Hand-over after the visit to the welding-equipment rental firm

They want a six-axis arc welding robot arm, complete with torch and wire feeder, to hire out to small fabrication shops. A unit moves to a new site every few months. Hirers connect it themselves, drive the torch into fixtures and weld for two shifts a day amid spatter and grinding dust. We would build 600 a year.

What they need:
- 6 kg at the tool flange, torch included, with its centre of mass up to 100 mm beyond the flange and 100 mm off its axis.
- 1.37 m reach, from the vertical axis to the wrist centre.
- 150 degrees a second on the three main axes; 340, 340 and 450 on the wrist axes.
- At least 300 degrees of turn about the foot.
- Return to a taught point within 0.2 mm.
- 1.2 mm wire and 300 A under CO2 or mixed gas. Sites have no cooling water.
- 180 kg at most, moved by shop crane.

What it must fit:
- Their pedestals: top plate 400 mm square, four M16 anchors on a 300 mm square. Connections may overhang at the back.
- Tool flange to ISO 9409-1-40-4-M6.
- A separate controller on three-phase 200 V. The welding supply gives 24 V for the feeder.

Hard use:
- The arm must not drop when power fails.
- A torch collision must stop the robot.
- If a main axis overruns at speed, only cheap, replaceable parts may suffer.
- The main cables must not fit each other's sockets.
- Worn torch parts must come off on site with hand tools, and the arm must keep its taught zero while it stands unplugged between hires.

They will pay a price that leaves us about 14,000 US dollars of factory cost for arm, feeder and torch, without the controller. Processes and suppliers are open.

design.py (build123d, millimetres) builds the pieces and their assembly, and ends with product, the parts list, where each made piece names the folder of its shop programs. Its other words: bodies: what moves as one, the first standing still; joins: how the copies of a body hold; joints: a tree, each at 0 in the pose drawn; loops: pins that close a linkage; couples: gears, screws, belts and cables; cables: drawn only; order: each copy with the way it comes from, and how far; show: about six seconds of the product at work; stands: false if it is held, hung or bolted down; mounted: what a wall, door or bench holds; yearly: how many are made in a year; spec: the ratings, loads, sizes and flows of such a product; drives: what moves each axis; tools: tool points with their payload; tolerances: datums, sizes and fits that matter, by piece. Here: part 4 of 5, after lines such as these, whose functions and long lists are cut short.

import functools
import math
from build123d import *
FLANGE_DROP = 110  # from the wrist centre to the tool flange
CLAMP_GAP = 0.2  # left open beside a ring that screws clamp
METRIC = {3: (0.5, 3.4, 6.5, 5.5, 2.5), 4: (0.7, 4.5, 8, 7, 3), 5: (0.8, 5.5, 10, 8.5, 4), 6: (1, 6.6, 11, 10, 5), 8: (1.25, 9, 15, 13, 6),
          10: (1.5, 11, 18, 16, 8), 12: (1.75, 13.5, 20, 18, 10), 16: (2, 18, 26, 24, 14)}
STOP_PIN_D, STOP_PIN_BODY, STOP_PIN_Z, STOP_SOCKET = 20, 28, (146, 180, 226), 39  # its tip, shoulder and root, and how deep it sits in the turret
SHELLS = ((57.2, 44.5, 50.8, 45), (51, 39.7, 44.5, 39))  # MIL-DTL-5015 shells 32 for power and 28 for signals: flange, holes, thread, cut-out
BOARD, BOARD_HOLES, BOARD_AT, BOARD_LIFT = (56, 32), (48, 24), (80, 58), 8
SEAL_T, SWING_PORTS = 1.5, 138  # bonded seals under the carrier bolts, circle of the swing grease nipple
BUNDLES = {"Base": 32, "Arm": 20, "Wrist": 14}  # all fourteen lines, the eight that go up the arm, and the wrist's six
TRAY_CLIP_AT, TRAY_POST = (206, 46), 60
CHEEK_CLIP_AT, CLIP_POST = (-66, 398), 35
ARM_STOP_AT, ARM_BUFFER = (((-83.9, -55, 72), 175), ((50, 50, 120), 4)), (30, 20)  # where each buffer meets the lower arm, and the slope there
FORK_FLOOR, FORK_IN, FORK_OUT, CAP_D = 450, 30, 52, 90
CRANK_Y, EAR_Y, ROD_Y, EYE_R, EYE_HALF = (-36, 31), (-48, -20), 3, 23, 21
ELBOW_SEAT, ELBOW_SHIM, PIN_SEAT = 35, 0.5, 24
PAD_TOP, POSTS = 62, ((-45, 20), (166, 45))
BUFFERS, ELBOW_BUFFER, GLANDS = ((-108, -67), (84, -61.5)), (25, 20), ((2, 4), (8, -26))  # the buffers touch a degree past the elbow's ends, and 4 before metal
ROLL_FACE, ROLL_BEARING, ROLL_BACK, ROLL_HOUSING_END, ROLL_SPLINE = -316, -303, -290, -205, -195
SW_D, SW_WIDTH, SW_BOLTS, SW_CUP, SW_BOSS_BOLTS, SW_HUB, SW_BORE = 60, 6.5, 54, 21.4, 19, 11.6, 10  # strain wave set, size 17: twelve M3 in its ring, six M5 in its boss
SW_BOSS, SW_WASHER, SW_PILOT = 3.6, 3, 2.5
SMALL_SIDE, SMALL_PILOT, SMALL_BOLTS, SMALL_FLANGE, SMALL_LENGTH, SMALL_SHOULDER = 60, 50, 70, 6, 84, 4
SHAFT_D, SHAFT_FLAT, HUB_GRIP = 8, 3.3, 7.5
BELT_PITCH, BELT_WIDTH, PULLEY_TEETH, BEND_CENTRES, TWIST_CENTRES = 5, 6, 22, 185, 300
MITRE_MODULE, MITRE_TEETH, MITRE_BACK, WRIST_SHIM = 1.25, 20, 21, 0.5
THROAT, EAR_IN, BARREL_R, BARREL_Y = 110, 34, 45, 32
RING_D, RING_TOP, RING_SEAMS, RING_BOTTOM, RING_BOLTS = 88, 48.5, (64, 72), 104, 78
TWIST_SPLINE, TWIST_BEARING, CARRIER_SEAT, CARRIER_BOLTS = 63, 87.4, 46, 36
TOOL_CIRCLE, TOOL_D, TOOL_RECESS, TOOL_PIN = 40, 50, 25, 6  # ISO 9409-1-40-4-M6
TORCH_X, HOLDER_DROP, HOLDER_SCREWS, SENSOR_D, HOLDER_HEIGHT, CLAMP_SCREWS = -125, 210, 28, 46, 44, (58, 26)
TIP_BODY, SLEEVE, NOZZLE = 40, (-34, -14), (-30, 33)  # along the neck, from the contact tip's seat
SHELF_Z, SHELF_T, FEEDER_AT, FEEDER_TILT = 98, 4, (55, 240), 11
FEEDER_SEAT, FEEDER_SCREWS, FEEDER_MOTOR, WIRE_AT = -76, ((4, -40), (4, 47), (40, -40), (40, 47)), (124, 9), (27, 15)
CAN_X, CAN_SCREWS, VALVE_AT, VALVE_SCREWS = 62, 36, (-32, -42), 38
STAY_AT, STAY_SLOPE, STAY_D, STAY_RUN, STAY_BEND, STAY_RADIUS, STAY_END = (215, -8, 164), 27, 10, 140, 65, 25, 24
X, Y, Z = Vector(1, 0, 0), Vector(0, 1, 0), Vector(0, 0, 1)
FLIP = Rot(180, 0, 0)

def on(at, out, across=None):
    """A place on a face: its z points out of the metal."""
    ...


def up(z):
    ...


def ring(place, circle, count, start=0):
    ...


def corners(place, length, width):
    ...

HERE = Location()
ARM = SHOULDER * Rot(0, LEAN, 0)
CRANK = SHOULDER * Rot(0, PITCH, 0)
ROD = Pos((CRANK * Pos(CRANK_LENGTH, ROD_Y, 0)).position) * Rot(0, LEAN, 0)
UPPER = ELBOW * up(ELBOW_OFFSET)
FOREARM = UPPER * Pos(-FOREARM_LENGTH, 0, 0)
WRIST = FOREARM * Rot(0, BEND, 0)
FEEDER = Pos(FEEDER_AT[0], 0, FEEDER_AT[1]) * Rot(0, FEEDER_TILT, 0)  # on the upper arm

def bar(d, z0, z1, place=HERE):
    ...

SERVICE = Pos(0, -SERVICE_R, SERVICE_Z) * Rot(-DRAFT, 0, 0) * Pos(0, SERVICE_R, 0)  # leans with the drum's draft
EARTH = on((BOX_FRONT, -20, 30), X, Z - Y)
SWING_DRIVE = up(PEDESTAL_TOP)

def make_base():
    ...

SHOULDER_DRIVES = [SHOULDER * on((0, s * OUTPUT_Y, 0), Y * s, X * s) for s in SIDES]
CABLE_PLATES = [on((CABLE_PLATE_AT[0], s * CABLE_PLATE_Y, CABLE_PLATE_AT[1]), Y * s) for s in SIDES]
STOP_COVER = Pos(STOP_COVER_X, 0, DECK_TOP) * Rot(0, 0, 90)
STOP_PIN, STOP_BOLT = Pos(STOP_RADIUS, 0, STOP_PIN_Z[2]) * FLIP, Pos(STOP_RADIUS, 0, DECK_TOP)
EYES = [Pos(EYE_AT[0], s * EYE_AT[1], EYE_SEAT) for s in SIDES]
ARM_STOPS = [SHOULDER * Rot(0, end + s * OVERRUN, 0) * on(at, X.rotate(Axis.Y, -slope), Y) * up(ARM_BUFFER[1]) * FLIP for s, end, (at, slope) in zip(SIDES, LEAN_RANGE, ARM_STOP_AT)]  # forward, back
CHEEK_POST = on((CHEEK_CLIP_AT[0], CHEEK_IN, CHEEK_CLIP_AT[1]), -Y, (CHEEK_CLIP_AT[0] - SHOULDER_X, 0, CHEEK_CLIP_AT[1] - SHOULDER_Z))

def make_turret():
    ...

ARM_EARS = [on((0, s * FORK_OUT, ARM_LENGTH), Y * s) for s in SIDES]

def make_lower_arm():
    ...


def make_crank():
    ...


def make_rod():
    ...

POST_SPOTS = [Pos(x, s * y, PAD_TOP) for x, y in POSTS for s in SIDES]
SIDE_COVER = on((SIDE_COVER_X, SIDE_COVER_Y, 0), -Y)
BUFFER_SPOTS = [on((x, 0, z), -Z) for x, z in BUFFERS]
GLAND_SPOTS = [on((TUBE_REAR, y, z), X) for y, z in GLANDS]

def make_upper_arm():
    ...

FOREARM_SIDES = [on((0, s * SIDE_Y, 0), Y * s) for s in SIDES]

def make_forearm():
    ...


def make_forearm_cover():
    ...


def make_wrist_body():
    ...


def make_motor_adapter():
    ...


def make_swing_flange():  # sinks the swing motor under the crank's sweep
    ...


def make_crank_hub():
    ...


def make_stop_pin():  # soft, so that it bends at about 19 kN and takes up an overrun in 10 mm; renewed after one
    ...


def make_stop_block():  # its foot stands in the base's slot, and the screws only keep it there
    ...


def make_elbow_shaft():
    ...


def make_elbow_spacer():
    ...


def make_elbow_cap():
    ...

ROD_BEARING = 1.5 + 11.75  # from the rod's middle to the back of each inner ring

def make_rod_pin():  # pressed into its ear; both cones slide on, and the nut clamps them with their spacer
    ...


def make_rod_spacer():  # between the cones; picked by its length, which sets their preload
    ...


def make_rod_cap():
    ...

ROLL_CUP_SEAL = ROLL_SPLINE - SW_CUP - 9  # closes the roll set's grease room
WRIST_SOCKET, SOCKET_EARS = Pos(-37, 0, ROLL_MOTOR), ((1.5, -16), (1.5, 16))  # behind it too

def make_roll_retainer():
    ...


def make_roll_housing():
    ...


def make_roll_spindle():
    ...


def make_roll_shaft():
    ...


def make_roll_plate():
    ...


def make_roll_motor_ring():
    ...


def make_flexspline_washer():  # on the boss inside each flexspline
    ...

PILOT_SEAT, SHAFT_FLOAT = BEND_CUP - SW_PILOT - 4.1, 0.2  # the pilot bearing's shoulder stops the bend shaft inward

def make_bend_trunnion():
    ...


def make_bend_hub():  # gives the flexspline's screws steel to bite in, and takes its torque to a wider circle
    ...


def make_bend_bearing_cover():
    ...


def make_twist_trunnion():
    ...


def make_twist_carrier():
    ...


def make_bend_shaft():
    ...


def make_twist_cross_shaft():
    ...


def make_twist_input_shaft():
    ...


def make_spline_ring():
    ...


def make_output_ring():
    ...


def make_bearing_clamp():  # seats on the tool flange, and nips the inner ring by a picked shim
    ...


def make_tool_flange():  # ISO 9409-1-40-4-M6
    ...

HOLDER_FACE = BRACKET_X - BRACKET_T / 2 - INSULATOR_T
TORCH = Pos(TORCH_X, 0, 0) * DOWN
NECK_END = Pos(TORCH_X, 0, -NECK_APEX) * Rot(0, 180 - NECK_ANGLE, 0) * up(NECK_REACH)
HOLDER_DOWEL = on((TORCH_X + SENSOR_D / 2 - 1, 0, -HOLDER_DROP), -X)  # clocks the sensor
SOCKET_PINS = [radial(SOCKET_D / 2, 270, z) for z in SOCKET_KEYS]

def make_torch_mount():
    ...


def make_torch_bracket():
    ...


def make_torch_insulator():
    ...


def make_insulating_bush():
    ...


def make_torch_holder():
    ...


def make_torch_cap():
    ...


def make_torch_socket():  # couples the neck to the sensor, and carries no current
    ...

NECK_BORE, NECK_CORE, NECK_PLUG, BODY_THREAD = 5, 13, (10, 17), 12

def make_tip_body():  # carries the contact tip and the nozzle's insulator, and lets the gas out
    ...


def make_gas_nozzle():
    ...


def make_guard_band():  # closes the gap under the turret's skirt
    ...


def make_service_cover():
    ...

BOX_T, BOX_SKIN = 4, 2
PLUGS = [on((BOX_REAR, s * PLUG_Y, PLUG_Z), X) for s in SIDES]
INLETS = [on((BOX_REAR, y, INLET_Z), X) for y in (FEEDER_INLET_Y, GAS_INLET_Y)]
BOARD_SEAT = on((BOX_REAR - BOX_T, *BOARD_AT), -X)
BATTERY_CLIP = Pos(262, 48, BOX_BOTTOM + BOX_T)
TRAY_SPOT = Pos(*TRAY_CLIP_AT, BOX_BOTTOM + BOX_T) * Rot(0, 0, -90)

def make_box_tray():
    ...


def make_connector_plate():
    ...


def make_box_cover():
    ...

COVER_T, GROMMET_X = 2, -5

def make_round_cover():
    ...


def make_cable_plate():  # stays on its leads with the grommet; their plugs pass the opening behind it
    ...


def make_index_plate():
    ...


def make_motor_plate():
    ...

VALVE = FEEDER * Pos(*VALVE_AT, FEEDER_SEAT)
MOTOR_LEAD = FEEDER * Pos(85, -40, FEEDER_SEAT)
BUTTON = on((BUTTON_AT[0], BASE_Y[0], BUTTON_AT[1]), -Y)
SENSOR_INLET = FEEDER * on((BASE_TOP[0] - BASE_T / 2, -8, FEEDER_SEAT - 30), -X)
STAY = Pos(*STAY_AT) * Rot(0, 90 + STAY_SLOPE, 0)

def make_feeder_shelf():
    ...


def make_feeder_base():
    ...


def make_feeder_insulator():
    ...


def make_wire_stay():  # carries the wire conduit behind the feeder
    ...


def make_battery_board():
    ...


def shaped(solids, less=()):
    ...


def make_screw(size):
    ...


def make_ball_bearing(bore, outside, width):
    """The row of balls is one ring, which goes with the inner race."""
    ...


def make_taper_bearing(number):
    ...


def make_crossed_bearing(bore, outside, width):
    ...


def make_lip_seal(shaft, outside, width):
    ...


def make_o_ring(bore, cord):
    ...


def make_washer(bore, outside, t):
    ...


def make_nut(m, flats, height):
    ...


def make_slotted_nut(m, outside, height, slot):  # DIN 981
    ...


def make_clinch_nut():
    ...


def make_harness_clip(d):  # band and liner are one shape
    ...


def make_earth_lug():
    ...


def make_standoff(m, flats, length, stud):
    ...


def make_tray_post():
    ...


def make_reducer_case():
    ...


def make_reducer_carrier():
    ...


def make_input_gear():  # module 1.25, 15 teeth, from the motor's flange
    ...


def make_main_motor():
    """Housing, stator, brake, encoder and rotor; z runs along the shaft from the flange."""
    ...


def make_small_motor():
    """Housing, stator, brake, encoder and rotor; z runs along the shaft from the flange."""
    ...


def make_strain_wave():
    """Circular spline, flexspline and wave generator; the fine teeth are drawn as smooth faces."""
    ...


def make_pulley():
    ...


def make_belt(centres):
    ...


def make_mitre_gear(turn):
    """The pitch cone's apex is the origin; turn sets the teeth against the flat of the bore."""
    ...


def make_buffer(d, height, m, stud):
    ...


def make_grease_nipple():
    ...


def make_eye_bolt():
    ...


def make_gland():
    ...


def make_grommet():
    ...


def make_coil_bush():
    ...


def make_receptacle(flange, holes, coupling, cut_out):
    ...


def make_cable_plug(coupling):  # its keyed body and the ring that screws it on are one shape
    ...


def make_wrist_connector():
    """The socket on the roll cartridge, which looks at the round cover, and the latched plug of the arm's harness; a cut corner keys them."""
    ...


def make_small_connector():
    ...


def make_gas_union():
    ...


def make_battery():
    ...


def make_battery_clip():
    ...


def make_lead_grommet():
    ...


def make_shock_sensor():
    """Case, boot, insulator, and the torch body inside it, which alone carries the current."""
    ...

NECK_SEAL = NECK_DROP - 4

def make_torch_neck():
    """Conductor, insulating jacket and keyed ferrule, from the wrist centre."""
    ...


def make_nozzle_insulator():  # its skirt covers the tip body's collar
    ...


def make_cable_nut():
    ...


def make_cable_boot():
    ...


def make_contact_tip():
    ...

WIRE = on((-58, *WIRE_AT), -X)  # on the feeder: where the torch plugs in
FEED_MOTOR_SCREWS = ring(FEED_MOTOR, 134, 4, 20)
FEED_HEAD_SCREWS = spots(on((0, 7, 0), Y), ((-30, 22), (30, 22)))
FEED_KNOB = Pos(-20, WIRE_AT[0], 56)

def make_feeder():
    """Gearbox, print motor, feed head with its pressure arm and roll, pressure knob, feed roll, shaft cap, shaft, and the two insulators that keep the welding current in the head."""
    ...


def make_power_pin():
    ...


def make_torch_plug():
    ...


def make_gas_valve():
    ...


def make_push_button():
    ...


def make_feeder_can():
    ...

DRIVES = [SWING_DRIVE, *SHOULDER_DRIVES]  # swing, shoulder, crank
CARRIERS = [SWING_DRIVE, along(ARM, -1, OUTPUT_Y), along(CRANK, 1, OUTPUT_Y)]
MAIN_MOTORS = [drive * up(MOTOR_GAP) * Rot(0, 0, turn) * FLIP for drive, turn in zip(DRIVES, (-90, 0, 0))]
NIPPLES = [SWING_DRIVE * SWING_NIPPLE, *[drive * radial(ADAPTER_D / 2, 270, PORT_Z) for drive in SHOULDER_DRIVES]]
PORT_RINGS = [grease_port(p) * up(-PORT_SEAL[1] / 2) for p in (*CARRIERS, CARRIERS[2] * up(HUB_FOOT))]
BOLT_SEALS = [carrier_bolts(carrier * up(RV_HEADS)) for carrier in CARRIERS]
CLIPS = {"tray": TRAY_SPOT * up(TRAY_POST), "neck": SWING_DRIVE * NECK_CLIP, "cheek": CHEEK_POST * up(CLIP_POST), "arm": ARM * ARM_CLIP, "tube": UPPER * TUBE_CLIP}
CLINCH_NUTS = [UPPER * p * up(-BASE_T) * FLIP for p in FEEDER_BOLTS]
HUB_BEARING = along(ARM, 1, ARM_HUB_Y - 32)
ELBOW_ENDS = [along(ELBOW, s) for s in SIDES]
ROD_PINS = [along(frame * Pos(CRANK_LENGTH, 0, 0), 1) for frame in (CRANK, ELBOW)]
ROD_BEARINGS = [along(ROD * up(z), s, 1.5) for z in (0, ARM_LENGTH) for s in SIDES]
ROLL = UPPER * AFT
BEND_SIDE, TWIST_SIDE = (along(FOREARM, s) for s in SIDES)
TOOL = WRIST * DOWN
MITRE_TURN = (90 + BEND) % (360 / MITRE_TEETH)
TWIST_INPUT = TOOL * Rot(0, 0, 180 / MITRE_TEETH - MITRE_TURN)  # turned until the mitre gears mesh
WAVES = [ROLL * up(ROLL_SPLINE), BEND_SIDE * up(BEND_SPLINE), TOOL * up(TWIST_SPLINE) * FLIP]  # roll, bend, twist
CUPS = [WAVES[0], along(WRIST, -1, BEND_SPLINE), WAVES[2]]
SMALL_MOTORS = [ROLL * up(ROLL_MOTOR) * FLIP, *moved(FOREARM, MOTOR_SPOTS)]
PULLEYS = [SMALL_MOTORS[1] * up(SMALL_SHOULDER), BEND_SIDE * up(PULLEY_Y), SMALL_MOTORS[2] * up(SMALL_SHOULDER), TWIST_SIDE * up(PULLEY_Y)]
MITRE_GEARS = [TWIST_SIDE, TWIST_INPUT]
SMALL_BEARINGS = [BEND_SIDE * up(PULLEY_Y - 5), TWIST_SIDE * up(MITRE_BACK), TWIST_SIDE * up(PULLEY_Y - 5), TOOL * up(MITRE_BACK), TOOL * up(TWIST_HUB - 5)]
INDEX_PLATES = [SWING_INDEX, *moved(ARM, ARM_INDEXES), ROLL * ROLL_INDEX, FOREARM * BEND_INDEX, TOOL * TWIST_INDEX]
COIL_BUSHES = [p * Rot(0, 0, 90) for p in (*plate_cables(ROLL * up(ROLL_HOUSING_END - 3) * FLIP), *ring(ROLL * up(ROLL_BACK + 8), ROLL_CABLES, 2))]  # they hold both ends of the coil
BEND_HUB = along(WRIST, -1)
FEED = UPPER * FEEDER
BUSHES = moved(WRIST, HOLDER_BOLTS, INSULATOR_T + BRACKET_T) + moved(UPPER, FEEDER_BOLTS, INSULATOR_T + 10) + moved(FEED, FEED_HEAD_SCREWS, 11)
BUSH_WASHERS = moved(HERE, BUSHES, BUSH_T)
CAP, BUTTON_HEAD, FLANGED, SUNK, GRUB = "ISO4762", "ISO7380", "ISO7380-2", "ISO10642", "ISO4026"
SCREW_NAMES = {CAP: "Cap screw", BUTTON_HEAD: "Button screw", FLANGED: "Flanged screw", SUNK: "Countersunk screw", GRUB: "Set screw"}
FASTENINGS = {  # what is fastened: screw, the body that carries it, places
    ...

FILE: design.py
    "valve": ((BUTTON_HEAD, 3, 6), "upper arm", ring(UPPER * VALVE * up(3), VALVE_SCREWS, 2)),
}
SCREW_SIZES = sorted({size for size, _, _ in FASTENINGS.values()})
LOCKED = {size for size, body, _ in FASTENINGS.values() if body != "base"}  # the thread lock also seals the grease plugs


def screw_name(size):
    return f"{SCREW_NAMES[size[0]]} M{size[1]}x{size[2]}" + " with thread lock" * (size in LOCKED)


def screw_list(size):
    return [(group, place) for group, (its_size, _, places) in FASTENINGS.items() if its_size == size for place in places]


def screws(*size):
    screw = make_screw(size)
    return [place * screw for _, place in screw_list(size)]


if __name__ == "__main__":
    case, carrier, input_gear, adapter = make_reducer_case(), make_reducer_carrier(), make_input_gear(), make_motor_adapter()
    main_housing, main_stator, main_brake, main_encoder, main_rotor = make_main_motor()
    small_housing, small_stator, small_brake, small_encoder, small_rotor = make_small_motor()
    spline, flexspline, wave_generator = make_strain_wave()
    gearbox, feed_motor, feed_head, knob, feed_roll, shaft_cap, feed_shaft, feed_hub, head_plate = make_feeder()
    sensor, sensor_boot, sensor_insulator, torch_body = make_shock_sensor()
    neck, neck_jacket, neck_ferrule = make_torch_neck()
    wrist_socket, wrist_plug = make_wrist_connector()
    hub_inner, hub_outer = make_ball_bearing(100, 125, 13)
    bend_inner, bend_outer = make_ball_bearing(55, 72, 9)
    side_inner, side_outer = make_ball_bearing(30, 42, 7)
    shaft_inner, shaft_outer = make_ball_bearing(8, 16, 5)
    pilot_inner, pilot_outer = make_ball_bearing(5, SW_BORE, 4)
    elbow_cone, elbow_cup = make_taper_bearing(32005)
    rod_cone, rod_cup = make_taper_bearing(30202)
    roll_inner, roll_outer = make_crossed_bearing(60, 90, 13)
    twist_inner, twist_outer = make_crossed_bearing(40, 65, 10)
    case_ring, motor_ring, elbow_seal, rod_seal = make_o_ring(131, 2), make_o_ring(107, 2), make_lip_seal(32, 42, 4), make_lip_seal(20, 35, 4)
    bush_washer, bolt_seal, elbow_shim, clinch_nut, mitre_shim = make_washer(6.4, 12, 1.6), make_washer(10.7, 16, SEAL_T), make_washer(25.05, 35, ELBOW_SHIM), make_clinch_nut(), make_washer(8.05, 10, WRIST_SHIM)
    pin_washer, pin_nut, board_post, shelf_post = make_washer(12.1, 18, 1.5), make_slotted_nut(12, 22, 4, 3), make_standoff(3, 5.5, BOARD_LIFT, 4), make_standoff(6, 10, SHELF_Z - PAD_TOP, 10)
    connector, grommet, gland, nipple, eye_bolt, coil_bush = make_small_connector(), make_grommet(), make_gland(), make_grease_nipple(), make_eye_bolt(), make_coil_bush()
    elbow_buffer, arm_buffer, port_ring, dowel, key_pin = make_buffer(*ELBOW_BUFFER, 6, 8), make_buffer(*ARM_BUFFER, 8, 12), make_o_ring(6, 1.5), shaped([bar(TOOL_PIN, 0, 12)]), shaped([bar(3, 0, 6)])
    base_clip, arm_clip, wrist_clip = (make_harness_clip(d) for d in BUNDLES.values())
    pulley, mitre_gear = make_pulley(), make_mitre_gear(MITRE_TURN)
    round_cover, cable_plate, index_plate, motor_plate, forearm_cover = make_round_cover(), make_cable_plate(), make_index_plate(), make_motor_plate(), make_forearm_cover()
    elbow_spacer, elbow_cap, boss_washer, bush = make_elbow_spacer(), make_elbow_cap(), make_flexspline_washer(), make_insulating_bush()
    rod_pin, rod_spacer, rod_cap = make_rod_pin(), make_rod_spacer(), make_rod_cap()
    assembly = Compound(children=[
        HERE * make_base(),  # Base-1
        HERE * make_stop_block(),  # Stop block-1
        HERE * make_guard_band(),  # Guard band-1
        SERVICE * make_service_cover(),  # Service cover-1
        HERE * make_box_tray(),  # Box tray-1
        EARTH * up(BOX_T) * make_earth_lug(),  # Earth lug-1
        EARTH * up(BOX_T + 1.7) * make_washer(6.1, 11.8, 1.6),  # Spring washer-1
        HERE * make_connector_plate(),  # Connector plate-1
        HERE * make_box_cover(),  # Box cover-1
        PLUGS[0] * make_receptacle(*SHELLS[0]),  # Power receptacle-1
        PLUGS[0] * make_cable_plug(SHELLS[0][2]),  # Power plug-1
        PLUGS[1] * make_receptacle(*SHELLS[1]),  # Receptacle-1
        PLUGS[1] * make_cable_plug(SHELLS[1][2]),  # Cable plug-1
        *[p * connector for p in (INLETS[0], UPPER * SENSOR_INLET)],  # Lead connector
        INLETS[1] * make_gas_union(),  # Gas union-1
        *[p * board_post for p in corners(BOARD_SEAT, *BOARD_HOLES)],  # Board standoff
        BOARD_SEAT * up(BOARD_LIFT) * make_battery_board(),  # Battery board-1
        BATTERY_CLIP * make_battery_clip(),  # Battery clip-1
        BATTERY_CLIP * make_battery(),  # Battery-1
        HERE * make_turret(),  # Turret-1
        SWING_DRIVE * make_swing_flange(),  # Swing flange-1
        CHEEK_POST * make_standoff(6, 10, CLIP_POST, 10),  # Clip post-1
        TRAY_SPOT * make_tray_post(),  # Tray post-1
        *[CLIPS[name] * base_clip for name in ("tray", "neck")],  # Base harness clip
        *[CLIPS[name] * arm_clip for name in ("cheek", "arm")],  # Arm harness clip
        CLIPS["tube"] * wrist_clip,  # Wrist harness clip-1
        STOP_PIN * make_stop_pin(),  # Stop pin-1
        STOP_PIN * up(STOP_PIN_Z[2] - STOP_PIN_Z[1]) * make_washer(STOP_PIN_D - 0.6, 28, 32),  # Stop sleeve-1
        *[p * arm_buffer for p in ARM_STOPS],  # Arm buffer
        *[p * eye_bolt for p in EYES],  # Eye bolt
        *[p * round_cover for p in (STOP_COVER, UPPER * SIDE_COVER)],  # Round cover
        *[p * cable_plate for p in CABLE_PLATES],  # Cable plate
        *[p * Pos(GROMMET_X, 0, 0) * grommet for p in CABLE_PLATES],  # Grommet
        *[p * index_plate for p in INDEX_PLATES],  # Index plate
        *[p * case for p in DRIVES],  # Reducer case
        *[p * carrier for p in CARRIERS],  # Reducer carrier
        *[p * bolt_seal for seals in BOLT_SEALS for p in seals],  # Bonded seal
        *[p * port_ring for p in PORT_RINGS],  # Port O-ring
        *[p * input_gear for p in MAIN_MOTORS],  # Input gear
        *[p * up(54.35) * case_ring for p in DRIVES],  # Reducer O-ring
        *[p * up(3.05) * motor_ring for p in MAIN_MOTORS],  # Motor O-ring
        *[p * adapter for p in SHOULDER_DRIVES],  # Motor adapter
        *[p * nipple for p in NIPPLES],  # Grease nipple
        *[p * main_housing for p in MAIN_MOTORS],  # Main motor housing
        *[p * main_stator for p in MAIN_MOTORS],  # Main motor stator
        *[p * main_brake for p in MAIN_MOTORS],  # Main motor brake
        *[p * main_encoder for p in MAIN_MOTORS],  # Main motor encoder
        *[p * main_rotor for p in MAIN_MOTORS],  # Main motor rotor
        ARM * make_lower_arm(),  # Lower arm-1
        HUB_BEARING * hub_inner,  # Hub bearing inner ring-1
        HUB_BEARING * hub_outer,  # Hub bearing outer ring-1
        CARRIERS[2] * make_crank_hub(),  # Crank hub-1
        CRANK * make_crank(),  # Crank-1
        ROD * make_rod(),  # Rod-1
        *[p * rod_pin for p in ROD_PINS],  # Rod pin
        *[p * rod_cone for p in ROD_BEARINGS],  # Rod bearing cone
        *[p * rod_cup for p in ROD_BEARINGS],  # Rod bearing cup
        *[p * up(ROD_Y) * rod_spacer for p in ROD_PINS],  # Rod spacer
        *[p * up(ROD_Y - EYE_HALF + 1) * rod_seal for p in ROD_PINS],  # Rod seal
        *[p * up(ROD_Y + ROD_BEARING) * pin_washer for p in ROD_PINS],  # Rod washer
        *[p * up(ROD_Y + ROD_BEARING + 1.5) * pin_nut for p in ROD_PINS],  # Rod nut
        *[p * up(ROD_Y + EYE_HALF) * rod_cap for p in ROD_PINS],  # Rod cap
        ELBOW_ENDS[1] * make_elbow_shaft(),  # Elbow shaft-1
        *[p * elbow_spacer for p in ELBOW_ENDS],  # Elbow spacer
        *[p * up(ELBOW_SEAT - ELBOW_SHIM) * elbow_shim for p in ELBOW_ENDS],  # Elbow shim
        *[p * up(FORK_IN) * elbow_seal for p in ELBOW_ENDS],  # Elbow seal
        *[p * up(ELBOW_SEAT) * elbow_cone for p in ELBOW_ENDS],  # Elbow bearing cone
        *[p * up(ELBOW_SEAT) * elbow_cup for p in ELBOW_ENDS],  # Elbow bearing cup
        ELBOW_ENDS[1] * up(ELBOW_SEAT + 15) * make_slotted_nut(25, 38, 7, 5),  # Elbow nut-1
        *[ARM * p * elbow_cap for p in ARM_EARS],  # Elbow cap
        UPPER * make_upper_arm(),  # Upper arm-1
        *[UPPER * p * elbow_buffer for p in BUFFER_SPOTS],  # Elbow buffer
        *[UPPER * p * gland for p in GLAND_SPOTS],  # Cable gland
        ROLL * make_roll_housing(),  # Roll housing-1
        ROLL * make_roll_retainer(),  # Roll retainer-1
        ROLL * up(ROLL_FACE + 1) * make_lip_seal(70, 82, 6),  # Roll seal-1
        ROLL * up(ROLL_BEARING) * roll_inner,  # Roll bearing inner ring-1
        ROLL * up(ROLL_BEARING) * roll_outer,  # Roll bearing outer ring-1
        ROLL * make_roll_spindle(),  # Roll spindle-1
        ROLL * make_roll_shaft(),  # Roll shaft-1
        ROLL * make_roll_plate(),  # Roll plate-1
        ROLL * make_roll_motor_ring(),  # Roll motor ring-1
        ROLL * up(ROLL_CUP_SEAL) * make_lip_seal(27, 37, 7),  # Roll gear seal-1
        *[p * coil_bush for p in COIL_BUSHES],  # Coil bush
        ROLL * WRIST_SOCKET * wrist_socket,  # Wrist socket-1
        ROLL * WRIST_SOCKET * wrist_plug,  # Wrist plug-1
        *[p * spline for p in WAVES],  # Circular spline
        *[p * flexspline for p in CUPS],  # Flexspline
        *[p * wave_generator for p in (*WAVES[:2], TWIST_INPUT * up(TWIST_SPLINE) * FLIP)],  # Wave generator
        *[p * up(SW_BOSS - SW_CUP) * boss_washer for p in CUPS],  # Flexspline washer
        *[p * small_housing for p in SMALL_MOTORS],  # Wrist motor housing
        *[p * small_stator for p in SMALL_MOTORS],  # Wrist motor stator
        *[p * small_brake for p in SMALL_MOTORS],  # Wrist motor brake
        *[p * small_encoder for p in SMALL_MOTORS],  # Wrist motor encoder
        *[p * small_rotor for p in SMALL_MOTORS],  # Wrist motor rotor
        FOREARM * make_forearm(),  # Forearm-1
        *[FOREARM * p * forearm_cover for p in FOREARM_SIDES],  # Forearm cover
        *[p * motor_plate for p in SMALL_MOTORS[1:]],  # Motor plate
        *[p * pulley for p in PULLEYS],  # Pulley
        PULLEYS[1] * up(6) * make_belt(BEND_CENTRES),  # Bend belt-1
        PULLEYS[3] * up(6) * make_belt(TWIST_CENTRES),  # Twist belt-1
        BEND_SIDE * make_bend_trunnion(),  # Bend trunnion-1
        BEND_SIDE * make_bend_bearing_cover(),  # Bend bearing cover-1
        BEND_SIDE * make_bend_shaft(),  # Bend shaft-1
        TWIST_SIDE * make_twist_trunnion(),  # Twist trunnion-1
        TWIST_SIDE * make_twist_cross_shaft(),  # Twist cross shaft-1
        *[p * mitre_gear for p in MITRE_GEARS],  # Mitre gear
        *[p * up(MITRE_BACK - WRIST_SHIM) * mitre_shim for p in MITRE_GEARS],  # Mitre shim
        TWIST_SIDE * up(BARREL_Y) * make_washer(30.05, 34, WRIST_SHIM),  # Side bearing shim-1
        BEND_HUB * make_bend_hub(),  # Bend hub-1
        *[p * shaft_inner for p in SMALL_BEARINGS],  # Shaft bearing inner ring
        *[p * shaft_outer for p in SMALL_BEARINGS],  # Shaft bearing outer ring
        BEND_SIDE * up(PILOT_SEAT) * pilot_inner,  # Pilot bearing inner ring-1
        BEND_SIDE * up(PILOT_SEAT) * pilot_outer,  # Pilot bearing outer ring-1
        BEND_SIDE * up(BARREL_Y - 9) * bend_inner,  # Bend bearing inner ring-1
        BEND_SIDE * up(BARREL_Y - 9) * bend_outer,  # Bend bearing outer ring-1
        TWIST_SIDE * up(BARREL_Y - 7) * side_inner,  # Side bearing inner ring-1
        TWIST_SIDE * up(BARREL_Y - 7) * side_outer,  # Side bearing outer ring-1
        WRIST * make_wrist_body(),  # Wrist body-1
        TOOL * make_twist_carrier(),  # Twist carrier-1
        TWIST_INPUT * make_twist_input_shaft(),  # Twist input shaft-1
        TOOL * make_spline_ring(),  # Spline ring-1
        TOOL * make_output_ring(),  # Output ring-1
        TOOL * up(TWIST_BEARING) * twist_inner,  # Flange bearing inner ring-1
        TOOL * up(TWIST_BEARING) * twist_outer,  # Flange bearing outer ring-1
        TOOL * up(RING_BOTTOM) * FLIP * make_lip_seal(TOOL_D, 62, 5),  # Flange seal-1
        TOOL * make_bearing_clamp(),  # Bearing clamp-1
        TOOL * up(TWIST_BEARING - CLAMP_GAP) * make_washer(40.05, 48, CLAMP_GAP),  # Flange bearing shim-1
        TOOL * make_tool_flange(),  # Tool flange-1
        *[p * dowel for p in (TOOL * Pos(TOOL_CIRCLE / 2, 0, FLANGE_DROP - 6), WRIST * HOLDER_DOWEL * up(-7))],  # Dowel pin
        TOOL * make_torch_mount(),  # Torch mount-1
        WRIST * make_torch_bracket(),  # Torch bracket-1
        WRIST * on((HOLDER_FACE, 0, -HOLDER_DROP), X) * make_torch_insulator(),  # Torch insulator-1
        *[p * bush for p in BUSHES],  # Insulating bush
        *[p * bush_washer for p in BUSH_WASHERS],  # Washer
        WRIST * make_torch_holder(),  # Torch holder-1
        WRIST * make_torch_cap(),  # Torch cap-1
        WRIST * TORCH * sensor,  # Shock sensor-1
        WRIST * TORCH * sensor_boot,  # Sensor boot-1
        WRIST * TORCH * sensor_insulator,  # Sensor insulator-1
        WRIST * TORCH * torch_body,  # Torch body-1
        WRIST * TORCH * make_cable_nut(),  # Torch cable nut-1
        WRIST * TORCH * make_cable_boot(),  # Torch cable boot-1
        WRIST * TORCH * make_torch_socket(),  # Torch socket-1
        *[WRIST * TORCH * p * FLIP * key_pin for p in SOCKET_PINS],  # Key pin
        WRIST * TORCH * up(NECK_SEAL) * make_o_ring(7.3, 1.5),  # Neck O-ring-1
        WRIST * neck,  # Torch neck-1
        WRIST * neck_jacket,  # Neck jacket-1
        WRIST * neck_ferrule,  # Neck ferrule-1
        WRIST * NECK_END * make_tip_body(),  # Tip body-1
        WRIST * NECK_END * make_contact_tip(),  # Contact tip-1
        WRIST * NECK_END * make_nozzle_insulator(),  # Nozzle insulator-1
        WRIST * NECK_END * make_gas_nozzle(),  # Gas nozzle-1
        *[UPPER * p * shelf_post for p in POST_SPOTS],  # Shelf post
        UPPER * make_feeder_shelf(),  # Feeder shelf-1
        UPPER * Pos(CAN_X, 0, SHELF_Z) * make_feeder_can(),  # Feeder junction-1
        UPPER * make_feeder_base(),  # Feeder base-1
        *[p * clinch_nut for p in CLINCH_NUTS],  # Clinch nut
        UPPER * VALVE * make_gas_valve(),  # Gas valve-1
        UPPER * MOTOR_LEAD * make_lead_grommet(),  # Lead grommet-1
        UPPER * BUTTON * make_push_button(),  # Inching button-1
        FEED * up(FEEDER_SEAT) * make_feeder_insulator(),  # Feeder insulator-1
        FEED * gearbox,  # Feeder gearbox-1
        FEED * feed_motor,  # Feeder motor-1
        FEED * feed_head,  # Feeder head-1
        FEED * knob,  # Feeder knob-1
        FEED * feed_roll,  # Feed roll-1
        FEED * feed_shaft,  # Feed shaft-1
        FEED * feed_hub,  # Feed roll insulator-1
        FEED * head_plate,  # Feeder head insulator-1
        FEED * shaft_cap,  # Feeder cap-1
        FEED * WIRE * make_power_pin(),  # Power pin-1
        FEED * WIRE * make_torch_plug(),  # Torch plug-1
        UPPER * STAY * make_wire_stay(),  # Wire stay-1
        UPPER * STAY * make_nut(STAY_D, 16, 8.4),  # Stay nut-1
        *[copy for copy in screws(SUNK, 5, 12)],  # Countersunk screw M5x12
        *[copy for copy in screws(SUNK, 6, 16)],  # Countersunk screw M6x16 with thread lock
        *[copy for copy in screws(SUNK, 6, 35)],  # Countersunk screw M6x35 with thread lock
        *[copy for copy in screws(GRUB, 4, 4)],  # Set screw M4x4 with thread lock
        *[copy for copy in screws(GRUB, 5, 6)],  # Set screw M5x6 with thread lock
        *[copy for copy in screws(GRUB, 6, 6)],  # Set screw M6x6 with thread lock
        *[copy for copy in screws(GRUB, 6, 10)],  # Set screw M6x10 with thread lock
        *[copy for copy in screws(CAP, 3, 8)],  # Cap screw M3x8 with thread lock
        *[copy for copy in screws(CAP, 3, 10)],  # Cap screw M3x10 with thread lock
        *[copy for copy in screws(CAP, 3, 12)],  # Cap screw M3x12 with thread lock
        *[copy for copy in screws(CAP, 3, 16)],  # Cap screw M3x16 with thread lock
        *[copy for copy in screws(CAP, 3, 30)],  # Cap screw M3x30 with thread lock
        *[copy for copy in screws(CAP, 4, 8)],  # Cap screw M4x8
        *[copy for copy in screws(CAP, 4, 10)],  # Cap screw M4x10 with thread lock
        *[copy for copy in screws(CAP, 4, 12)],  # Cap screw M4x12 with thread lock
        *[copy for copy in screws(CAP, 4, 16)],  # Cap screw M4x16 with thread lock
        *[copy for copy in screws(CAP, 4, 20)],  # Cap screw M4x20 with thread lock
        *[copy for copy in screws(CAP, 4, 25)],  # Cap screw M4x25 with thread lock
        *[copy for copy in screws(CAP, 5, 12)],  # Cap screw M5x12 with thread lock
        *[copy for copy in screws(CAP, 5, 20)],  # Cap screw M5x20 with thread lock
        *[copy for copy in screws(CAP, 5, 30)],  # Cap screw M5x30 with thread lock
        *[copy for copy in screws(CAP, 6, 12)],  # Cap screw M6x12 with thread lock
        *[copy for copy in screws(CAP, 6, 16)],  # Cap screw M6x16 with thread lock
        *[copy for copy in screws(CAP, 6, 30)],  # Cap screw M6x30 with thread lock
        *[copy for copy in screws(CAP, 6, 35)],  # Cap screw M6x35 with thread lock
        *[copy for copy in screws(CAP, 6, 45)],  # Cap screw M6x45 with thread lock
        *[copy for copy in screws(CAP, 6, 55)],  # Cap screw M6x55 with thread lock
        *[copy for copy in screws(CAP, 8, 16)],  # Cap screw M8x16
        *[copy for copy in screws(CAP, 8, 20)],  # Cap screw M8x20 with thread lock
        *[copy for copy in screws(CAP, 10, 45)],  # Cap screw M10x45 with thread lock
        *[copy for copy in screws(CAP, 10, 65)],  # Cap screw M10x65 with thread lock
        *[copy for copy in screws(CAP, 10, 90)],  # Cap screw M10x90 with thread lock
        *[copy for copy in screws(CAP, 12, 30)],  # Cap screw M12x30 with thread lock
        *[copy for copy in screws(BUTTON_HEAD, 3, 6)],  # Button screw M3x6 with thread lock
        *[copy for copy in screws(BUTTON_HEAD, 4, 6)],  # Button screw M4x6
        *[copy for copy in screws(BUTTON_HEAD, 4, 8)],  # Button screw M4x8 with thread lock
        *[copy for copy in screws(BUTTON_HEAD, 4, 10)],  # Button screw M4x10 with thread lock
        *[copy for copy in screws(BUTTON_HEAD, 6, 12)],  # Button screw M6x12
        *[copy for copy in screws(FLANGED, 4, 8)],  # Flanged screw M4x8 with thread lock
        *[copy for copy in screws(FLANGED, 4, 10)],  # Flanged screw M4x10 with thread lock
    ])


# ================================================================ The product
def n(piece, *numbers):
    """Names of copies."""
    return [f"{piece}-{k}" for k in numbers or (1,)]


def firsts(*pieces):
    return [f"{piece}-1" for piece in pieces]


def xyz(v):
    return [round(c, 4) + 0 for c in v]


def way_out(place):
    return xyz(place.z_axis.direction)

def screwed(group):
    """The copies of a fastening, with their places."""
    size = FASTENINGS[group][0]
    return [(f"{screw_name(size)}-{k + 1}", place) for k, (its_group, place) in enumerate(screw_list(size)) if its_group == group]


def made(name, material, finish, **more):
    return {name: {"folder": name.lower().replace(" ", "_"), "material": material, "finish": finish, **more}}


def bought(name, what, finish, material, grams=None, **more):
    return {name: {"bought": what, "finish": finish, "material": material, **({"grams": grams} if grams else {}), **more}}


def thread(d, pitch, place, z0, z1, male=True):
    return {"male": male, "d": d, "pitch": pitch, "from": xyz((place * up(z0)).position), "to": xyz((place * up(z1)).position)}


def bearing(name, what, grams, parts=("inner ring", "outer ring"), shares=(0.5, 0.5)):
    return {f"{name} {part}": {"bought": what, "finish": "steel", "material": "bearing steel 100Cr6", "grams": round(grams * share, 1)} for part, share in zip(parts, shares)}


WHITE, BLUE, BLACK, GREY, RUBBER = "#e4e6d8 paint", "#2f6382 paint", "#18181a paint", "#b4b8b2 paint", "black rubber"
A356, ALUMINIUM, SHEET, MILD, STEEL, ALLOY, BRASS, PHENOLIC = "aluminium A356", "aluminium 6061-T6", "steel DC01", "mild steel S235", "steel C45", "alloy steel 42CrMo4", "brass C360", "phenolic laminate"  # A356 castings come from the foundry heat treated to T6
REDUCER = "cycloidal reducer, two stages 121:1, 412 N m, with main bearings, lip seal, grease port and input gear"
STRAIN_WAVE = "strain wave reducer set, size 17, with Oldham coupling in its wave generator (80:1 for roll and bend, 50:1 for twist)"
MAIN_MOTOR = "AC servo motor 200 V 1 kW 3.2 N m, 120 flange, with shaft seal, 24 V brake of 8.5 N m and absolute encoder"
WRIST_MOTOR = "AC servo motor 200 V 100 W 0.32 N m, 60 flange, with shaft seal, 24 V brake of 0.64 N m and absolute encoder"
WIRE_FEEDER = "wire feeder with 24 V 75 W print motor, gearbox, insulated feed head and roll, and pressure knob"
SHOCK_SENSOR = "robot torch body, 350 A, insulated in a shock sensor with two 24 V break contacts, keyed nose and boot"
TORCH_NECK = "robot torch neck, 45 degrees, 350 A, air-cooled, with insulating jacket, keyed ferrule and slit contact plug"
WRIST_CONNECTOR = "keyed and latched connector, 36 crimp contacts, 250 V 3 A, socket and plug"

PIECES = {
    **made("Base", "cast iron", BLUE), **made("Turret", "cast iron", WHITE), **made("Lower arm", A356, WHITE), **made("Crank", "ductile iron", WHITE), **made("Rod", "ductile iron", WHITE),
    **made("Upper arm", A356, WHITE), **made("Forearm", A356, WHITE), **made("Forearm cover", A356, WHITE), **made("Wrist body", A356, WHITE),
    **made("Stop block", STEEL, "blackened steel"), **made("Guard band", MILD, BLACK), **made("Service cover", SHEET, BLUE),
    **made("Box tray", MILD, BLUE), **made("Connector plate", MILD, BLUE), **made("Box cover", SHEET, BLUE), **made("Battery board", "FR4", "green plastic"),
    **made("Swing flange", ALUMINIUM, "aluminium"), **made("Motor adapter", ALUMINIUM, WHITE), **made("Crank hub", STEEL, "steel"), **made("Stop pin", "structural steel S355", "blackened steel"),
    **made("Round cover", SHEET, WHITE), **made("Cable plate", SHEET, WHITE), **made("Index plate", "stainless steel 304", "stainless steel"),
    **made("Rod pin", ALLOY, "blackened steel", threads=[thread(12, 1, up(ROD_Y + ROD_BEARING), 1.25, 6.75)]), **made("Rod cap", ALUMINIUM, BLACK),
    **made("Elbow shaft", ALLOY, "steel", threads=[thread(25, 1.5, up(ELBOW_SEAT + 15), 0.5, 7.5)]), **made("Elbow spacer", STEEL, "steel"), **made("Elbow cap", ALUMINIUM, BLACK),
    **made("Roll housing", ALUMINIUM, WHITE), **made("Roll retainer", ALUMINIUM, WHITE), **made("Roll spindle", STEEL, "steel"), **made("Roll shaft", STEEL, "steel"),
    **made("Roll plate", ALUMINIUM, "aluminium"), **made("Roll motor ring", ALUMINIUM, "aluminium"), **made("Flexspline washer", STEEL, "steel"), **made("Motor plate", MILD, "zinc steel"),
    **made("Bend trunnion", ALUMINIUM, "aluminium"), **made("Bend bearing cover", ALUMINIUM, "aluminium"), **made("Bend shaft", ALLOY, "steel"),
    **made("Twist trunnion", ALUMINIUM, "aluminium"), **made("Twist cross shaft", ALLOY, "steel"), **made("Twist carrier", ALUMINIUM, "aluminium"), **made("Twist input shaft", ALLOY, "steel"),
    **made("Spline ring", ALUMINIUM, WHITE), **made("Output ring", ALUMINIUM, BLACK), **made("Bearing clamp", STEEL, "steel"), **made("Tool flange", STEEL, "blackened steel"),
    **made("Torch mount", ALUMINIUM, "aluminium"), **made("Torch bracket", "aluminium 5052-H32", "#4a4d4c paint"), **made("Torch insulator", PHENOLIC, "#3a2a1e plastic"), **made("Insulating bush", PHENOLIC, "#3a2a1e plastic"),
    **made("Torch holder", ALUMINIUM, "aluminium"), **made("Torch cap", ALUMINIUM, "aluminium"), **made("Torch socket", BRASS, "nickel"), **made("Bend hub", STEEL, "steel"),
    **made("Tip body", BRASS, "brass", threads=[thread(10, 1, up(-TIP_BODY), -2, -BODY_THREAD), thread(12, 1, HERE, SLEEVE[0] + 2, SLEEVE[1])]),
    **bought("Nozzle insulator", "nozzle insulator for a 350 A torch, glass-silicone laminate for 450 C, M12x1 and M18x1", "#c9b98a plastic", "silicone", 9, threads=[thread(12, 1, HERE, *SLEEVE, False), thread(18, 1, HERE, NOZZLE[0], SLEEVE[1])]),
    **made("Gas nozzle", "copper", "copper", threads=[thread(18, 1, HERE, NOZZLE[0], SLEEVE[1], False)]),
    **made("Feeder shelf", MILD, WHITE), **made("Feeder base", SHEET, WHITE), **made("Feeder insulator", PHENOLIC, "#3a2a1e plastic"), **made("Wire stay", STEEL, WHITE, threads=[thread(STAY_D, 1.5, HERE, -12, 10)]),
    **made("Rod spacer", STEEL, "steel"),
    **bought("Reducer case", REDUCER, "steel", STEEL, 2700), **bought("Reducer carrier", REDUCER, "steel", STEEL, 3600), **bought("Input gear", REDUCER, "steel", STEEL, 110),
    **bought("Circular spline", STRAIN_WAVE, "steel", "ductile iron", 60), **bought("Flexspline", STRAIN_WAVE, "steel", ALLOY, 30), **bought("Wave generator", STRAIN_WAVE, "steel", STEEL, 60),
    **bought("Main motor housing", MAIN_MOTOR, BLACK, ALUMINIUM, 1500), **bought("Main motor stator", MAIN_MOTOR, "copper", "electrical steel M400-50A", 1700), **bought("Main motor brake", MAIN_MOTOR, "steel", STEEL, 800),
    **bought("Main motor encoder", MAIN_MOTOR, "green plastic", "FR4", 100), **bought("Main motor rotor", MAIN_MOTOR, "steel", STEEL, 1400, threads=[thread(5, 0.8, HERE, 30, 17, False)]),
    **bought("Wrist motor housing", WRIST_MOTOR, BLACK, ALUMINIUM, 250), **bought("Wrist motor stator", WRIST_MOTOR, "copper", "electrical steel M400-50A", 280), **bought("Wrist motor brake", WRIST_MOTOR, "steel", STEEL, 170),
    **bought("Wrist motor encoder", WRIST_MOTOR, "green plastic", "FR4", 30), **bought("Wrist motor rotor", WRIST_MOTOR, "steel", STEEL, 170, threads=[thread(4, 0.7, up(SMALL_SHOULDER + HUB_GRIP - 0.3), 0, -9.5, False)]),
    **bearing("Hub bearing", "sealed ball bearing 6820 C3, 100 x 125 x 13", 310), **bearing("Bend bearing", "sealed ball bearing 6811, 55 x 72 x 9", 83), **bearing("Side bearing", "sealed ball bearing 6806, 30 x 42 x 7", 26),
    **bearing("Shaft bearing", "sealed ball bearing 688-2RS, 8 x 16 x 5", 4), **bearing("Pilot bearing", "shielded ball bearing MR105ZZ, 5 x 10 x 4", 1.2, shares=(0.35, 0.65)),
    **bearing("Elbow bearing", "taper roller bearing 32005, 25 x 47 x 15", 110, ("cone", "cup"), (0.7, 0.3)), **bearing("Rod bearing", "taper roller bearing 30202, 15 x 35 x 11.75", 50, ("cone", "cup"), (0.68, 0.32)),
    **bearing("Roll bearing", "crossed roller bearing RB6013, 60 x 90 x 13", 300), **bearing("Flange bearing", "crossed roller bearing RB4010, 40 x 65 x 10", 150),
    **{name: {"bought": f"shaft seal {size}", "finish": RUBBER, "material": "rubber NBR"} for name, size in (("Elbow seal", "32 x 42 x 4"), ("Rod seal", "20 x 35 x 4"), ("Roll seal", "70 x 82 x 6"), ("Roll gear seal", "27 x 37 x 7"), ("Flange seal", "50 x 62 x 5"))},
    "Reducer O-ring": {"bought": "ORING 131x2"}, "Motor O-ring": {"bought": "ORING 107x2"}, "Port O-ring": {"bought": "ORING 6x1.5"}, "Neck O-ring": {"bought": "ORING 7.3x1.5"},
    "Washer": {"bought": "ISO7089 M6"}, "Dowel pin": {"bought": "ISO2338 6x12"}, "Key pin": {"bought": "ISO2338 3x6"}, "Stay nut": {"bought": "ISO4032 M10"},
    **bought("Rod washer", "shim ring 12 x 18 x 1.5, steel, DIN 988", "steel", STEEL), **bought("Elbow shim", "shim ring 25 x 35 x 0.5, steel, DIN 988", "steel", STEEL),  # picked to set the bearings' preload
    **{name: {"bought": f"shim ring {size}, steel, picked from a set in steps of 0.02", "finish": "steel", "material": STEEL}  # they set the wrist's end play, the mitre gears' backlash and the nip on the flange bearing
       for name, size in (("Side bearing shim", "30 x 34 x 0.5"), ("Mitre shim", "8 x 10 x 0.5"), ("Flange bearing shim", "40 x 48 x 0.2"))},
    **bought("Rod nut", "bearing nut KM1, M12x1, 22 x 4, with thread lock", "steel", STEEL, threads=[thread(12, 1, HERE, 0, 4, False)]),
    **bought("Elbow nut", "bearing nut KM5, M25x1.5, 38 x 7, with thread lock", "steel", STEEL, threads=[thread(25, 1.5, HERE, 0, 7, False)]),
    **bought("Bonded seal", "bonded seal M10, 10.7 x 16 x 1.5, nitrile, 400 bar", "zinc steel", STEEL, 1), "Clinch nut": {"bought": "CLINCH M6"},
    **bought("Earth lug", "bare ring terminal 6 mm2, M6", "tin", "copper", 2), **bought("Spring washer", "spring lock washer M6, DIN 127 B, 6.1 x 11.8 x 1.6", "zinc steel", STEEL),
    **{f"{side} harness clip": {"bought": f"rubber-lined harness clamp for a {d} mm bundle, one lug for M6", "finish": "zinc steel", "material": SHEET, "grams": 0.75 * d} for side, d in BUNDLES.items()},
    **bought("Coil bush", "split rubber bush for two 4.5 mm leads, 11 mm hole", RUBBER, "rubber NBR"), **bought("Wrist socket", WRIST_CONNECTOR, "black plastic", "PBT-GF30", 14), **bought("Wrist plug", WRIST_CONNECTOR, "black plastic", "PBT-GF30", 10),
    **bought("Tray post", "hexagon standoff M6 x 60, tapped at both ends", "zinc steel", STEEL, threads=[thread(6, 1, HERE, 0, 15, False), thread(6, 1, up(TRAY_POST), 0, -15, False)]),
    **bought("Clip post", "hexagon standoff M6 x 35", "zinc steel", STEEL, threads=[thread(6, 1, HERE, 0, -10), thread(6, 1, up(CLIP_POST), 0, -15, False)]),
    **bought("Pulley", "timing pulley T5, 22 teeth, flanged, 8 mm bore with flat", "aluminium", ALUMINIUM), **bought("Mitre gear", "hardened mitre gear, module 1.25, 20 teeth, 8 mm bore with flat", "steel", "case-hardening steel 16MnCr5"),
    **bought("Bend belt", "timing belt 6 T5 x 480", RUBBER, "TPU"), **bought("Twist belt", "timing belt 6 T5 x 710", RUBBER, "TPU"),
    **bought("Stop sleeve", "rubber stop sleeve for a 20 mm pin, 28 x 32", RUBBER, "rubber NBR"),
    **bought("Arm buffer", "polyurethane stop buffer 30 x 20, 90 Shore A, with M8 stud", RUBBER, "TPU", 35, threads=[thread(8, 1.25, HERE, 0, -12)]),
    **bought("Elbow buffer", "polyurethane stop buffer 25 x 20, 90 Shore A, with M6 stud", RUBBER, "TPU", 22, threads=[thread(6, 1, HERE, 0, -8)]),
    **bought("Eye bolt", "eye bolt DIN 580 M10", "blackened steel", STEEL, threads=[thread(10, 1.5, HERE, 0, -17)]), **bought("Grease nipple", "grease nipple DIN 71412 A M6", "brass", BRASS, threads=[thread(6, 1, HERE, 0, -5.5)]),
    **bought("Cable gland", "cable gland M16x1.5", "black plastic", "PA6", threads=[thread(16, 1.5, HERE, 0, -8)]), **bought("Grommet", "rubber grommet for a 19 mm hole", RUBBER, "rubber CR"),
    **bought("Lead grommet", "rubber grommet for a 10 mm hole", RUBBER, "rubber CR"),
    **bought("Receptacle", "circular flange receptacle with rear clamp, shell 28, 37 contacts, 250 V 13 A", "zinc steel", ALUMINIUM, 70, threads=[thread(SHELLS[1][2], 1.41, HERE, 6, 18)]),
    **bought("Cable plug", "circular cable plug with coupling ring and clamp, shell 28, 37 contacts, 250 V 13 A", "zinc steel", ALUMINIUM, 130, threads=[thread(SHELLS[1][2], 1.41, HERE, 8, 18, False)]),
    **bought("Power receptacle", "circular flange receptacle with rear clamp, shell 32, 52 contacts, 250 V 13 A", "zinc steel", ALUMINIUM, 95, threads=[thread(SHELLS[0][2], 1.41, HERE, 6, 18)]),
    **bought("Power plug", "circular cable plug with coupling ring and clamp, shell 32, 52 contacts, 250 V 13 A", "zinc steel", ALUMINIUM, 165, threads=[thread(SHELLS[0][2], 1.41, HERE, 8, 18, False)]),
    **bought("Lead connector", "16 mm circular connector, socket and plug, two contacts of 10 A and six for signals", "nickel", BRASS, 35, threads=[thread(16, 1, HERE, 0, -12)]), **bought("Gas union", "bulkhead hose union M16x1", "brass", BRASS, threads=[thread(16, 1, HERE, 0, -10)]),
    **bought("Board standoff", "hexagon standoff M3 x 8", "brass", BRASS, threads=[thread(3, 0.5, HERE, 0, -4), thread(3, 0.5, HERE, BOARD_LIFT, 1, False)]),
    **bought("Shelf post", "hexagon standoff M6 x 36", "zinc steel", STEEL, threads=[thread(6, 1, HERE, 0, -10), thread(6, 1, up(SHELF_Z - PAD_TOP), 0, -15, False)]),
    **bought("Battery", "primary lithium cell ER17/50 3.6 V 2.7 Ah with fuse, leads and plug", "#30343c plastic", "stainless steel 304", 20), **bought("Battery clip", "nylon P-clip for 17 mm", "white plastic", "PA6"),
    **bought("Shock sensor", SHOCK_SENSOR, "aluminium", ALUMINIUM, 420), **bought("Sensor boot", SHOCK_SENSOR, RUBBER, "rubber CR", 30),
    **bought("Sensor insulator", SHOCK_SENSOR, "#b4b8b2 plastic", "PPS-GF40", 40), **bought("Torch body", SHOCK_SENSOR, "copper", "copper", 210, threads=[thread(16, 1.5, HERE, 150, 165, False)]),
    **bought("Torch neck", TORCH_NECK, "copper", "copper", 165, threads=[thread(10, 1, NECK_END * up(-TIP_BODY), 0, -BODY_THREAD, False)]), **bought("Neck jacket", TORCH_NECK, "black plastic", "PTFE", 25), **bought("Neck ferrule", TORCH_NECK, "stainless steel", "stainless steel 303", 55),
    **bought("Torch cable nut", "torch cable nipple M16x1.5, 350 A", "brass", BRASS, threads=[thread(16, 1.5, HERE, 150, 162)]), **bought("Torch cable boot", "torch cable boot", RUBBER, "rubber CR"),
    **bought("Power pin", "torch cable power pin M12 with gas port, 350 A", "brass", BRASS, threads=[thread(12, 1.75, HERE, 0, -12)]), **bought("Torch plug", "torch cable grip", "#3f8fb0 plastic", "PA6", 90),
    **bought("Contact tip", "contact tip M6 for 1.2 mm wire", "copper", "copper", threads=[thread(6, 1, HERE, 0, -7)]),
    **bought("Feeder gearbox", WIRE_FEEDER, GREY, A356, 1500, threads=[thread(STAY_D, 1.5, FEEDER.inverse() * STAY, 0, -15, False), *[thread(4, 0.7, p, 0, -7, False) for p in FEED_MOTOR_SCREWS],
                                                                        *[thread(6, 1, p, 0, -17, False) for p in FEED_HEAD_SCREWS]]),
    **bought("Feeder motor", WIRE_FEEDER, "#8fa8a0 paint", STEEL, 1900),
    **bought("Feeder head", WIRE_FEEDER, "aluminium", ALUMINIUM, 600, threads=[thread(12, 1.75, WIRE, 0, -14, False), thread(8, 1.25, FEED_KNOB, 0, -11, False)]),
    **bought("Feeder knob", WIRE_FEEDER, "black plastic", "PA6", 90, threads=[thread(8, 1.25, FEED_KNOB, 0, -9)]),
    **bought("Feed roll", WIRE_FEEDER, "steel", STEEL, 35), **bought("Feed shaft", WIRE_FEEDER, "steel", STEEL, 120), **bought("Feeder cap", WIRE_FEEDER, "#e4e6d8 plastic", "PA6", 10),
    **bought("Feed roll insulator", WIRE_FEEDER, "black plastic", "PA6-GF30", 9), **bought("Feeder head insulator", WIRE_FEEDER, "#3a2a1e plastic", PHENOLIC, 50),
    **bought("Feeder junction", "round junction box with terminals, 24 V 10 A", "#33383a paint", ALUMINIUM, 150, threads=[thread(4, 0.7, p, 0, -9, False) for p in ring(HERE, CAN_SCREWS, 2, 90)]),
    **bought("Gas valve", "solenoid gas valve 24 V 4 W", "#33383a paint", BRASS, 150), **bought("Inching button", "mushroom push button 16 mm, 24 V 1 A", "black plastic", "PA6", 20, threads=[thread(16, 1, HERE, 0, -8)]),
    **{screw_name(size): {"bought": f"{size[0]} M{size[1]}x{size[2]}", "finish": "blackened steel", **({"threads": [thread(size[1], METRIC[size[1]][0], HERE, 0, -size[2])]} if size[0] == FLANGED else {})} for size in SCREW_SIZES},
}


def motor(kind, k):
    """The parts of a servo motor that stand still."""
    return [f"{kind} motor {part}-{k}" for part in ("housing", "stator", "brake", "encoder")]


def rings(name, k=1, parts=("inner ring", "outer ring")):
    return [f"{name} {part}-{k}" for part in parts]


def cones(name, k):
    return rings(name, k, ("cone", "cup"))


def bolt_seals(k):
    return n("Bonded seal", *range(6 * k - 5, 6 * k + 1))


FEEDER_PARTS, FEED_ROLL = firsts("Feeder gearbox", "Feeder motor", "Feeder head", "Feeder head insulator", "Feeder knob", "Feeder cap"), firsts("Feed roll", "Feed roll insulator", "Feed shaft")
SENSOR_PARTS, NECK_PARTS = firsts("Shock sensor", "Sensor boot", "Sensor insulator", "Torch body"), firsts("Torch neck", "Neck jacket", "Neck ferrule")
BODIES = {
    "base": n("Base"),
    "turret": firsts("Turret", "Swing flange", "Stop pin", "Stop sleeve", "Round cover", "Index plate", "Clip post", "Arm harness clip") + n("Base harness clip", 2)
    + [c for piece in ("Cable plate", "Grommet", "Motor adapter", "Arm buffer", "Eye bolt") for c in n(piece, 1, 2)]
    + [c for k in (1, 2, 3) for c in motor("Main", k) + n("Reducer case", k) + n("Reducer O-ring", k) + n("Motor O-ring", k) + n("Grease nipple", k)],
    "lower arm": firsts("Lower arm", "Hub bearing outer ring") + n("Reducer carrier", 2) + bolt_seals(2) + n("Port O-ring", 2) + n("Arm harness clip", 2) + n("Index plate", 2, 3) + [c for piece in ("Elbow seal", "Elbow bearing cup", "Elbow cap") for c in n(piece, 1, 2)],
    "crank": firsts("Crank", "Crank hub", "Hub bearing inner ring", "Rod pin", "Rod spacer", "Rod washer", "Rod nut") + n("Reducer carrier", 3) + bolt_seals(3) + n("Port O-ring", 3, 4) + n("Rod bearing cone", 1, 2),
    "rod": n("Rod") + n("Rod bearing cup", 1, 2, 3, 4) + n("Rod seal", 1, 2) + n("Rod cap", 1, 2),
    "upper arm": firsts("Upper arm", "Elbow shaft", "Elbow nut", "Roll housing", "Roll retainer", "Roll seal", "Roll bearing outer ring", "Roll plate", "Roll motor ring", "Circular spline", "Feeder shelf", "Feeder junction",
                        "Feeder base", "Lead grommet", "Gas valve", "Inching button", "Feeder insulator", "Power pin", "Torch plug", "Wire stay", "Stay nut", "Roll gear seal", "Wrist socket", "Wrist plug", "Wrist harness clip") + FEEDER_PARTS + motor("Wrist", 1)
    + [c for piece in ("Elbow spacer", "Elbow shim", "Elbow bearing cone", "Elbow buffer", "Cable gland", "Coil bush") for c in n(piece, 1, 2)] + [f"{piece}-2" for piece in ("Rod pin", "Rod spacer", "Rod washer", "Rod nut", "Round cover", "Lead connector")]
    + n("Rod bearing cone", 3, 4) + n("Index plate", 4) + n("Shelf post", 1, 2, 3, 4) + n("Clinch nut", 1, 2, 3, 4) + n("Insulating bush", *range(3, 9)) + n("Washer", *range(3, 9)),
    "forearm": firsts("Forearm", "Roll spindle", "Roll shaft", "Roll bearing inner ring", "Flexspline", "Flexspline washer", "Bend trunnion", "Bend bearing cover", "Twist trunnion", "Bend bearing inner ring", "Side bearing inner ring", "Side bearing shim", "Bend belt", "Twist belt")
    + n("Coil bush", 3, 4) + n("Index plate", 5) + n("Forearm cover", 1, 2) + n("Motor plate", 1, 2) + n("Circular spline", 2) + n("Shaft bearing outer ring", 1, 2, 3) + motor("Wrist", 2) + motor("Wrist", 3),
    "wrist": firsts("Wrist body", "Bend hub", "Bend bearing outer ring", "Side bearing outer ring", "Pilot bearing outer ring", "Twist carrier", "Spline ring", "Output ring", "Flange bearing outer ring", "Flange seal")
    + n("Index plate", 6) + n("Flexspline", 2) + n("Flexspline washer", 2) + n("Circular spline", 3) + n("Shaft bearing outer ring", 4, 5),
    "flange": firsts("Tool flange", "Bearing clamp", "Flange bearing inner ring", "Flange bearing shim", "Torch mount", "Torch bracket", "Torch insulator", "Torch holder", "Torch cap", "Torch cable nut", "Torch cable boot",
                     "Torch socket", "Neck O-ring", "Tip body", "Contact tip", "Nozzle insulator", "Gas nozzle") + SENSOR_PARTS + NECK_PARTS + n("Flexspline", 3) + n("Flexspline washer", 3)
    + [c for piece in ("Insulating bush", "Washer", "Dowel pin", "Key pin") for c in n(piece, 1, 2)],
    **{f"{axis} rotor": n("Main motor rotor", k) + n("Input gear", k) for k, axis in enumerate(("swing", "shoulder", "crank"), 1)},
    "roll rotor": firsts("Wrist motor rotor", "Wave generator"),
    "bend rotor": n("Wrist motor rotor", 2) + n("Pulley", 1),
    "bend input": firsts("Bend shaft", "Pilot bearing inner ring", "Shaft bearing inner ring") + n("Wave generator", 2) + n("Pulley", 2),
    "twist rotor": n("Wrist motor rotor", 3) + n("Pulley", 3),
    "twist cross": firsts("Twist cross shaft", "Mitre gear", "Mitre shim") + n("Pulley", 4) + n("Shaft bearing inner ring", 2, 3),
    "twist input": n("Twist input shaft") + n("Mitre gear", 2) + n("Mitre shim", 2) + n("Wave generator", 3) + n("Shaft bearing inner ring", 4, 5),
    "feed roll": FEED_ROLL,
}
for group, (_, body, _) in FASTENINGS.items():
    BODIES[body] += [name for name, _ in screwed(group)]


def pressed(piece, seat_name, *numbers):
    return [[copy, seat_name, "press"] for copy in n(piece, *numbers)]
